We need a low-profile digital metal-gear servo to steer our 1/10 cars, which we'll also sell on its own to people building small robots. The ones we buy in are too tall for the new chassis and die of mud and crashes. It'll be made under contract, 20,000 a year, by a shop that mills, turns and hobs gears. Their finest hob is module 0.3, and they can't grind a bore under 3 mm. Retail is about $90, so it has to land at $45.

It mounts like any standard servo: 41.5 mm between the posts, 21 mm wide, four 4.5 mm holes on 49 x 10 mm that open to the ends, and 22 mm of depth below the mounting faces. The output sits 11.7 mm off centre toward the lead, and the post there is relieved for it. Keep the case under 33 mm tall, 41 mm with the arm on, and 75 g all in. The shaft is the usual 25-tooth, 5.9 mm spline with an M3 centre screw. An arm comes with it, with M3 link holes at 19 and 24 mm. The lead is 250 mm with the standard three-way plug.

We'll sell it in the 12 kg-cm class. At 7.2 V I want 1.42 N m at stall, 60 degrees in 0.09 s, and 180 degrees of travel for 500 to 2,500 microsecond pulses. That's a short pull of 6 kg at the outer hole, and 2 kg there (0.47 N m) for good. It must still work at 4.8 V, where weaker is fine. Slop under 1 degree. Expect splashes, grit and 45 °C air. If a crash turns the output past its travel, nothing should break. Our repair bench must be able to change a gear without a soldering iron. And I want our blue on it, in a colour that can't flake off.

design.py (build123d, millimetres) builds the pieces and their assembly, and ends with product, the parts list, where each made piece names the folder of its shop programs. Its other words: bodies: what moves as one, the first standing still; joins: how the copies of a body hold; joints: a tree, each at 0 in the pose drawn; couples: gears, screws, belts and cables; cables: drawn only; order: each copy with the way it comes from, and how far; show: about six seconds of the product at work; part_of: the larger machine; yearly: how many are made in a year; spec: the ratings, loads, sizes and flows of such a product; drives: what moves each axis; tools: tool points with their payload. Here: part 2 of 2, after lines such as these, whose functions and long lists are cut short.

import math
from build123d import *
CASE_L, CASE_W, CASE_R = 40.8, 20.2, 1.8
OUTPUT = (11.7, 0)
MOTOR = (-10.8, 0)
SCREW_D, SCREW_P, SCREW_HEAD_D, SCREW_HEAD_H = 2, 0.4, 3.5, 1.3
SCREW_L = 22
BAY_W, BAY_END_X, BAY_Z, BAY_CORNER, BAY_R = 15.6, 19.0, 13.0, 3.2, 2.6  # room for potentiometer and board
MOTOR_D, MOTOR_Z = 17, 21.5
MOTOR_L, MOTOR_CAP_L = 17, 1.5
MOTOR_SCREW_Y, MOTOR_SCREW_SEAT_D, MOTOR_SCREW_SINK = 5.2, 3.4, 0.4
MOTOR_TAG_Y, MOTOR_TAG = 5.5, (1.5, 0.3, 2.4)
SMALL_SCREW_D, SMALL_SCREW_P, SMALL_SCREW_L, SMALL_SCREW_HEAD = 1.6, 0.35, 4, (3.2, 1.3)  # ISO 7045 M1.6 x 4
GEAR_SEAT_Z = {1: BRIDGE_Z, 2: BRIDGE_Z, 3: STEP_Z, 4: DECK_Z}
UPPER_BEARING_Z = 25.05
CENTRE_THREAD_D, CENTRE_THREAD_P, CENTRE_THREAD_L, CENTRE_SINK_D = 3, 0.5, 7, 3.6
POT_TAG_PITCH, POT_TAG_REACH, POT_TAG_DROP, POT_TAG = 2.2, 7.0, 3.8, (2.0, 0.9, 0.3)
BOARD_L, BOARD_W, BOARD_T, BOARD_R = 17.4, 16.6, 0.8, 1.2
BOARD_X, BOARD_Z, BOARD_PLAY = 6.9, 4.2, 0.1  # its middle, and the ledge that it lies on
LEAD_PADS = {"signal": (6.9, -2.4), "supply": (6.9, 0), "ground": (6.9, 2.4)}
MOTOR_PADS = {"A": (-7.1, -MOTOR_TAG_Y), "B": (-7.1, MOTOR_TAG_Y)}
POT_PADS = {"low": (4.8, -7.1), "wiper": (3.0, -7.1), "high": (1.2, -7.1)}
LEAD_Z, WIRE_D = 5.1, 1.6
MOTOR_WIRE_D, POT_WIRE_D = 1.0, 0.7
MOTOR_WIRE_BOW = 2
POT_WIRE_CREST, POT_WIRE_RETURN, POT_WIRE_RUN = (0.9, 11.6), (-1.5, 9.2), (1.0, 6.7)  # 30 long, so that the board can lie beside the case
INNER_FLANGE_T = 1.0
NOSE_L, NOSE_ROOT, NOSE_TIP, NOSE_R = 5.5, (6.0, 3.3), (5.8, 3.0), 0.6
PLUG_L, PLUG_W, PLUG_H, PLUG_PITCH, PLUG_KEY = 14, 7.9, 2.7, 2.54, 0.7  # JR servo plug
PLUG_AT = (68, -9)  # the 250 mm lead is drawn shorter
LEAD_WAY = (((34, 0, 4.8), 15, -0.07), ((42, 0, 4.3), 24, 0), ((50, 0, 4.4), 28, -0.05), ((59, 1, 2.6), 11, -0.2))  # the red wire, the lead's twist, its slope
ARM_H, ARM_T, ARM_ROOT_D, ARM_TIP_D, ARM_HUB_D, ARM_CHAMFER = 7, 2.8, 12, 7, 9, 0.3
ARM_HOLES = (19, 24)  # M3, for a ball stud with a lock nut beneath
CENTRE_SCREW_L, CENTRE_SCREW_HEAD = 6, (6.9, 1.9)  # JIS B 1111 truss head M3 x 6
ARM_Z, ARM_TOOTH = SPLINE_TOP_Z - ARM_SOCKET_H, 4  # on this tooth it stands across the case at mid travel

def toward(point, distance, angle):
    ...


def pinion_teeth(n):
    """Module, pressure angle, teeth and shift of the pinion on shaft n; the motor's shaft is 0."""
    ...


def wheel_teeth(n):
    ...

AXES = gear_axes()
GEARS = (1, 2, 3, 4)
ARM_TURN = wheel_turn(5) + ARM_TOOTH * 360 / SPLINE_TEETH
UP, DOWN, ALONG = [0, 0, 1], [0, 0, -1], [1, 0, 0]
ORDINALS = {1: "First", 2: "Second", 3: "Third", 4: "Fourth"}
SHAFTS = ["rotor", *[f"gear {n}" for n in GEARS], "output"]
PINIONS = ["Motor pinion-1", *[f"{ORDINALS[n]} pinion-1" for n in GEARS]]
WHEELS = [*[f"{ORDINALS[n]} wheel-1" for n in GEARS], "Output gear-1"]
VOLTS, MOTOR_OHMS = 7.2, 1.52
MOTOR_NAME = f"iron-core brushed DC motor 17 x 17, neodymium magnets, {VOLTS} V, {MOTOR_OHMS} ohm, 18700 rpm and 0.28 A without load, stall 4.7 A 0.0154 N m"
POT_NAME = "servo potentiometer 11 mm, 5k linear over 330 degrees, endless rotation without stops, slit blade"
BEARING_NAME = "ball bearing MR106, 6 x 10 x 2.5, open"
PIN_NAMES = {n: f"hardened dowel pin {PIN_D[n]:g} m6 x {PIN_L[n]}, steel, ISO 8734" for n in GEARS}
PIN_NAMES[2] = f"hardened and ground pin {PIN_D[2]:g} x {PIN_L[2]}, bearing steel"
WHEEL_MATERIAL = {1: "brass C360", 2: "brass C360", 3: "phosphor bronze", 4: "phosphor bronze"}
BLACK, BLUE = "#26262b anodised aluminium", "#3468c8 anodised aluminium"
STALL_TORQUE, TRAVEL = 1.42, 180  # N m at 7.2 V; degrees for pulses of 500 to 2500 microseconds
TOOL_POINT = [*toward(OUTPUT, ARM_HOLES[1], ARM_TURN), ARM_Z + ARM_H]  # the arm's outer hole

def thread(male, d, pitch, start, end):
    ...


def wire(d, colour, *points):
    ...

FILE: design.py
def lead_wire(colour, side, pad):
    """From its pad, through the grommet, to the plug. Side is -1, 0 or 1 across the flat lead, which twists a little."""
    y = side * WIRE_D
    return wire(
        WIRE_D, colour,
        ((BOARD_X + pad[0], pad[1], BOARD_Z + WIRE_D / 2), ALONG),
        ((BAY_END_X - INNER_FLANGE_T, y, LEAD_Z), ALONG),
        ((CASE_L / 2 + NOSE_L, y, LEAD_Z), ALONG),
        *[((middle[0], *toward(middle[1:], y, twist)), (1, 0, slope)) for middle, twist, slope in LEAD_WAY],
        ((PLUG_AT[0] + side * PLUG_PITCH, PLUG_AT[1], PLUG_H / 2), (0, -1, 0)),
    )


def motor_wire(colour, pad):
    z = BOARD_Z - BOARD_T - MOTOR_WIRE_D / 2
    tag, end = (MOTOR[0] + MOTOR_TAG[0] / 2, pad[1], MOTOR_Z - MOTOR_L - MOTOR_TAG[2] + MOTOR_WIRE_D / 2), (BOARD_X + pad[0], pad[1], z)
    bow = ((tag[0] + end[0]) / 2, pad[1] - math.copysign(MOTOR_WIRE_BOW, pad[1]), tag[2])
    inward = math.copysign(1, pad[1])
    return wire(MOTOR_WIRE_D, colour, (tag, (1, -inward, 0)), (bow, ALONG), (end, (1, inward, 0)))


def pot_wire(colour, side, pad):
    """From its tag in a loop, and back under the potentiometer to its pad."""
    y = side * POT_TAG_PITCH
    loop = (((OUTPUT[0] - POT_TAG_REACH, BAY_Z - POT_TAG_DROP), (-1, 0, 1)), (POT_WIRE_CREST, (-1, 0, 0)), (POT_WIRE_RETURN, DOWN), (POT_WIRE_RUN, ALONG))
    x, run_z = BOARD_X + pad[0], POT_WIRE_RUN[1]
    return wire(
        POT_WIRE_D, colour,
        *[((loop_x, y, z), direction) for (loop_x, z), direction in loop],
        ((x, pad[1] + run_z - BOARD_Z, run_z), (0, -1, 0)),
        ((x, pad[1], BOARD_Z), DOWN),
    )


product = {
    "name": "Low-profile 12 kg-cm digital servo",
    "yearly": 20000,
    "pieces": {
        "Middle case": {"folder": "middle_case", "material": "aluminium 6061-T6", "finish": BLUE},
        "Top cover": {"folder": "top_cover", "material": "aluminium 6061-T6", "finish": BLACK},
        "Bottom cover": {"folder": "bottom_cover", "material": "aluminium 6061-T6", "finish": BLACK},
        "Insulator": {"folder": "insulator", "material": "PET", "finish": "white plastic"},
        "Grommet": {"folder": "grommet", "material": "rubber NBR", "finish": "black rubber"},
        "Board": {"folder": "board", "material": "FR4", "finish": "green plastic"},
        "Motor pinion": {"folder": "motor_pinion", "material": "brass C360", "finish": "brass"},
        **{f"{ORDINALS[n]} wheel": {"folder": f"wheel_{n}", "material": WHEEL_MATERIAL[n], "finish": "brass" if n < 3 else "bronze"} for n in GEARS},
        **{f"{ORDINALS[n]} pinion": {"folder": f"pinion_{n}", "material": "alloy steel 42CrMo4", "finish": "steel"} for n in GEARS},
        "Output gear": {"folder": "output_gear", "material": "stainless steel 420", "finish": "stainless steel"},
        "Arm": {"folder": "arm", "material": "aluminium 6061-T6", "finish": BLUE},
        **{f"{ORDINALS[n]} pin": {"bought": PIN_NAMES[n], "material": "steel", "finish": "steel"} for n in GEARS},
        "Motor": {"bought": MOTOR_NAME, "material": "steel", "finish": "zinc steel", "grams": 15.5,
                  "threads": [thread(False, SMALL_SCREW_D, SMALL_SCREW_P, (0, y, 0), (0, y, -SMALL_SCREW_L)) for y in (MOTOR_SCREW_Y, -MOTOR_SCREW_Y)]},
        "Rotor": {"bought": MOTOR_NAME, "material": "steel", "finish": "steel", "grams": 0.3},  # its shaft; the armature is weighed with the can
        "Potentiometer": {"bought": POT_NAME, "material": "PBT-GF30", "finish": "black plastic", "grams": 0.9},
        "Potentiometer shaft": {"bought": POT_NAME, "material": "acetal (POM)", "finish": "black plastic", "grams": 0.1},
        "Bearing inner ring": {"bought": BEARING_NAME, "material": "steel", "finish": "steel", "grams": 0.2},
        "Bearing outer ring": {"bought": BEARING_NAME, "material": "steel", "finish": "steel", "grams": 0.4},
        "Case seal": {"bought": "O-ring 35 x 0.5, NBR", "material": "rubber NBR", "finish": "black rubber"},
        "Screw seal": {"bought": "ORING 2x0.5", "material": "rubber NBR", "finish": "black rubber"},
        "Shaft seal": {"bought": "ORING 5.8x1", "material": "rubber NBR", "finish": "black rubber"},
        "Case screw": {"bought": "pan head screw M2 x 22, cross recess, JIS B 1111", "material": "steel", "finish": "blackened steel",
                       "threads": [thread(True, SCREW_D, SCREW_P, (0, 0, -SCREW_L / 2), (0, 0, -SCREW_L))]},
        "Small screw": {"bought": "ISO7045 M1.6x4", "finish": "nickel"},
        "Clamp screw": {"bought": "ISO4762 M2x6", "finish": "blackened steel"},
        "Centre screw": {"bought": "truss head screw M3 x 6, cross recess, JIS B 1111", "material": "steel", "finish": "blackened steel",
                         "threads": [thread(True, CENTRE_THREAD_D, CENTRE_THREAD_P, (0, 0, 0), (0, 0, -CENTRE_SCREW_L))]},
        "Plug": {"bought": "JR servo plug, 3 ways, 2.54 mm pitch, gold contacts, 3 A lasting, 5 A peak", "material": "PA6", "finish": "black plastic", "grams": 0.5},
    },
    "bodies": {
        "case": ["Middle case-1"],
        "rotor": ["Rotor-1", "Motor pinion-1"],
        **{SHAFTS[n]: [WHEELS[n - 1], PINIONS[n]] for n in GEARS},
        "output": ["Output gear-1", "Bearing inner ring-1", "Bearing inner ring-2", "Potentiometer shaft-1", "Arm-1", "Clamp screw-1", "Centre screw-1"],
    },
    "joins": [
        ["Motor pinion-1", "Rotor-1", "press"],
        *[[WHEELS[n - 1], PINIONS[n], "press"] for n in GEARS],
        *[[f"{ORDINALS[n]} pin-1", "Middle case-1", "press"] for n in GEARS],
        ["Bearing outer ring-1", "Middle case-1", "press"],
        ["Bearing outer ring-2", "Top cover-1", "press"],
        ["Arm-1", "Output gear-1", "clamp"],
        ["Potentiometer shaft-1", "Output gear-1", "press"],
        ["Board-1", "Middle case-1", "glue"],  # silicone, on the ledge
        ["Insulator-1", "Bottom cover-1", "glue"],  # self-adhesive
    ],
    "joints": [
        {"name": "output", "type": "hinge", "on": "case", "moves": "output", "at": [*OUTPUT, UPPER_BEARING_Z], "axis": UP, "range": [-TRAVEL / 2, TRAVEL / 2]},
        *[{"name": SHAFTS[n], "type": "hinge", "on": "case", "moves": SHAFTS[n], "at": [*AXES[n], GEAR_SEAT_Z[n] + 1], "axis": UP} for n in GEARS],
        {"name": "rotor", "type": "hinge", "on": "case", "moves": "rotor", "at": [*MOTOR, MOTOR_Z], "axis": UP},
    ],
    "couples": [{"follows": SHAFTS[n], "drive": SHAFTS[n + 1], "ratio": -wheel_teeth(n + 1)[2] / pinion_teeth(n)[2], "between": [PINIONS[n], WHEELS[n]]} for n in (4, 3, 2, 1, 0)],
    # With 0.27 ohm of bridge, fuse, lead and plug the motor stalls at 4.02 A. Less 0.28 A of idle current, at 3.46 mN m an ampere, that is 12.9 mN m.
    # Teeth and pins pass 72% at a friction of 0.1, so 158 to 1 gives 1.47 N m. The lasting torque is taken as a third of peak
    "drives": [{"joint": "output", "by": ["Motor-1", "Rotor-1"], "rated": round(STALL_TORQUE / 3, 2), "peak": STALL_TORQUE, "speed": round(60 / 0.09), "brake": False}],
    "tools": [{"on": "Arm-1", "at": TOOL_POINT, "payload_kg": 6}],
    # Supply: 4.8 to 7.2 V from the receiver by the red and brown wires (22 AWG), 0.28 A running, 1.48 A at the lasting torque, 4.02 A at peak.
    # Fuse: resettable, 1.5 A hold and 3 A trip, ahead of everything. It cuts a short circuit, or within seconds a stall that the program misses.
    # Logic: 3.3 V, 5 mA, from the board's regulator, for controller and potentiometer. The gate driver runs on the supply.
    # Command: the orange wire, to the controller's timer input.
    # Motor: the board's H-bridge of 12 A MOSFETs, by two 24 AWG wires. At rest it shorts the motor and so brakes it; a shunt reports its current.
    # Potentiometer: three 30 AWG wires; the wiper goes to the controller's analogue input, which a resistor pulls low off the track.
    # There is no holding brake, end stop or stop button: pulling the plug cuts the drive.
    # The controller's program limits the travel and keeps the current under 4.1 A; it cuts a stall back to 2.7 A after one second and to 1 A after three, and allows 0.7 A while the board's thermistor reads 65 °C or more. It is left out
    "cables": [
        lead_wire("#f59a32", -1, LEAD_PADS["signal"]),
        lead_wire("#dc2a26", 0, LEAD_PADS["supply"]),
        lead_wire("#54302e", 1, LEAD_PADS["ground"]),
        motor_wire("red", MOTOR_PADS["A"]),
        motor_wire("black", MOTOR_PADS["B"]),
        pot_wire("green", 1, POT_PADS["low"]),
        pot_wire("yellow", 0, POT_PADS["wiper"]),
        pot_wire("red", -1, POT_PADS["high"]),
    ],
    "order": [
        {"put": ["Middle case-1"]},
        {"put": [f"{ORDINALS[n]} pin-1" for n in GEARS], "from": UP, "travel": 16},
        {"put": ["Bearing outer ring-1", "Bearing inner ring-1"], "from": UP, "travel": 16},
        {"group": "motor", "steps": [{"put": ["Motor-1", "Rotor-1"]}, {"put": ["Motor pinion-1"], "from": UP, "travel": 5}]},
        {"put": ["@motor"], "from": DOWN, "travel": 25},
        {"put": ["Small screw-1"], "from": UP, "travel": 10},  # with thread locker
        {"put": ["Output gear-1"], "from": UP, "travel": 16},
        *[step for n in (4, 3, 1, 2) for step in (
            {"group": SHAFTS[n], "steps": [{"put": [PINIONS[n]]}, {"put": [WHEELS[n - 1]], "from": DOWN if n == 1 else UP, "travel": 4}]},
            {"put": [f"@{SHAFTS[n]}"], "from": UP, "travel": 18},
        )],
        {"put": ["Case seal-1"], "from": UP, "travel": 18},
        {"group": "hood", "steps": [
            {"put": ["Top cover-1"]},
            {"put": ["Shaft seal-1"], "from": DOWN, "travel": 14},  # greased, as are teeth and pins
            {"put": ["Bearing outer ring-2", "Bearing inner ring-2"], "from": DOWN, "travel": 14},  # pressed by its outer ring
        ]},
        {"put": ["@hood"], "from": UP, "travel": 18},  # the bearing finds the shaft first, and leads the cover onto the pins
        # Potentiometer, board, grommet, lead and motor wires are soldered together on the bench. The board lies beside the case meanwhile.
        {"put": ["Potentiometer-1", "Potentiometer shaft-1"], "from": DOWN, "travel": 16},  # centred, its blade in line with the socket
        {"put": ["Small screw-2"], "from": DOWN, "travel": 16},  # with thread locker
        {"put": ["Grommet-1", "Board-1", "Plug-1"], "from": DOWN, "travel": 8},  # then the motor wires are soldered to the tags, which stand out of the case
        {"put": ["Case seal-2"], "from": DOWN, "travel": 4},
        {"group": "lid", "steps": [{"put": ["Bottom cover-1"]}, {"put": ["Insulator-1"], "from": UP, "travel": 5}]},
        {"put": ["@lid"], "from": DOWN, "travel": 6},
        {"put": [f"Screw seal-{k}" for k in (1, 2, 3, 4)], "from": DOWN, "travel": 4},
        {"put": [f"Case screw-{k}" for k in (1, 2, 3, 4)], "from": DOWN, "travel": 25},  # with thread locker
        {"put": ["Arm-1"], "from": UP, "travel": 8},
        {"put": ["Centre screw-1"], "from": UP, "travel": 12},
        {"put": ["Clamp screw-1"], "from": [*toward((0, 0), 1, ARM_TURN - 90), 0], "travel": 10},
    ],
    "show": [
        {"move": {"output": TRAVEL / 2}, "seconds": 1.2},
        {"move": {"output": -TRAVEL / 2}, "seconds": 2},
        {"move": {"output": 30}, "seconds": 1.2},
        {"move": {"output": -30}, "seconds": 0.8},
        {"move": {"output": 0}, "seconds": 0.8},
    ],
    "part_of": "radio-controlled model",
    "spec": {
        "grams": 60,
        "size": [None, None, ARM_Z + ARM_H],
        "mates": [["Output gear-1", "M3"]],
        "volts": VOLTS,
        "loads": [
            {"joint": "output", "newton_metres": STALL_TORQUE},
            {"on": "Arm-1", "newtons": round(STALL_TORQUE * 1000 / ARM_HOLES[1]), "way": [*toward((0, 0), 1, ARM_TURN + 90), 0], "at": TOOL_POINT},  # the link's pull at stall
        ],
    },
}
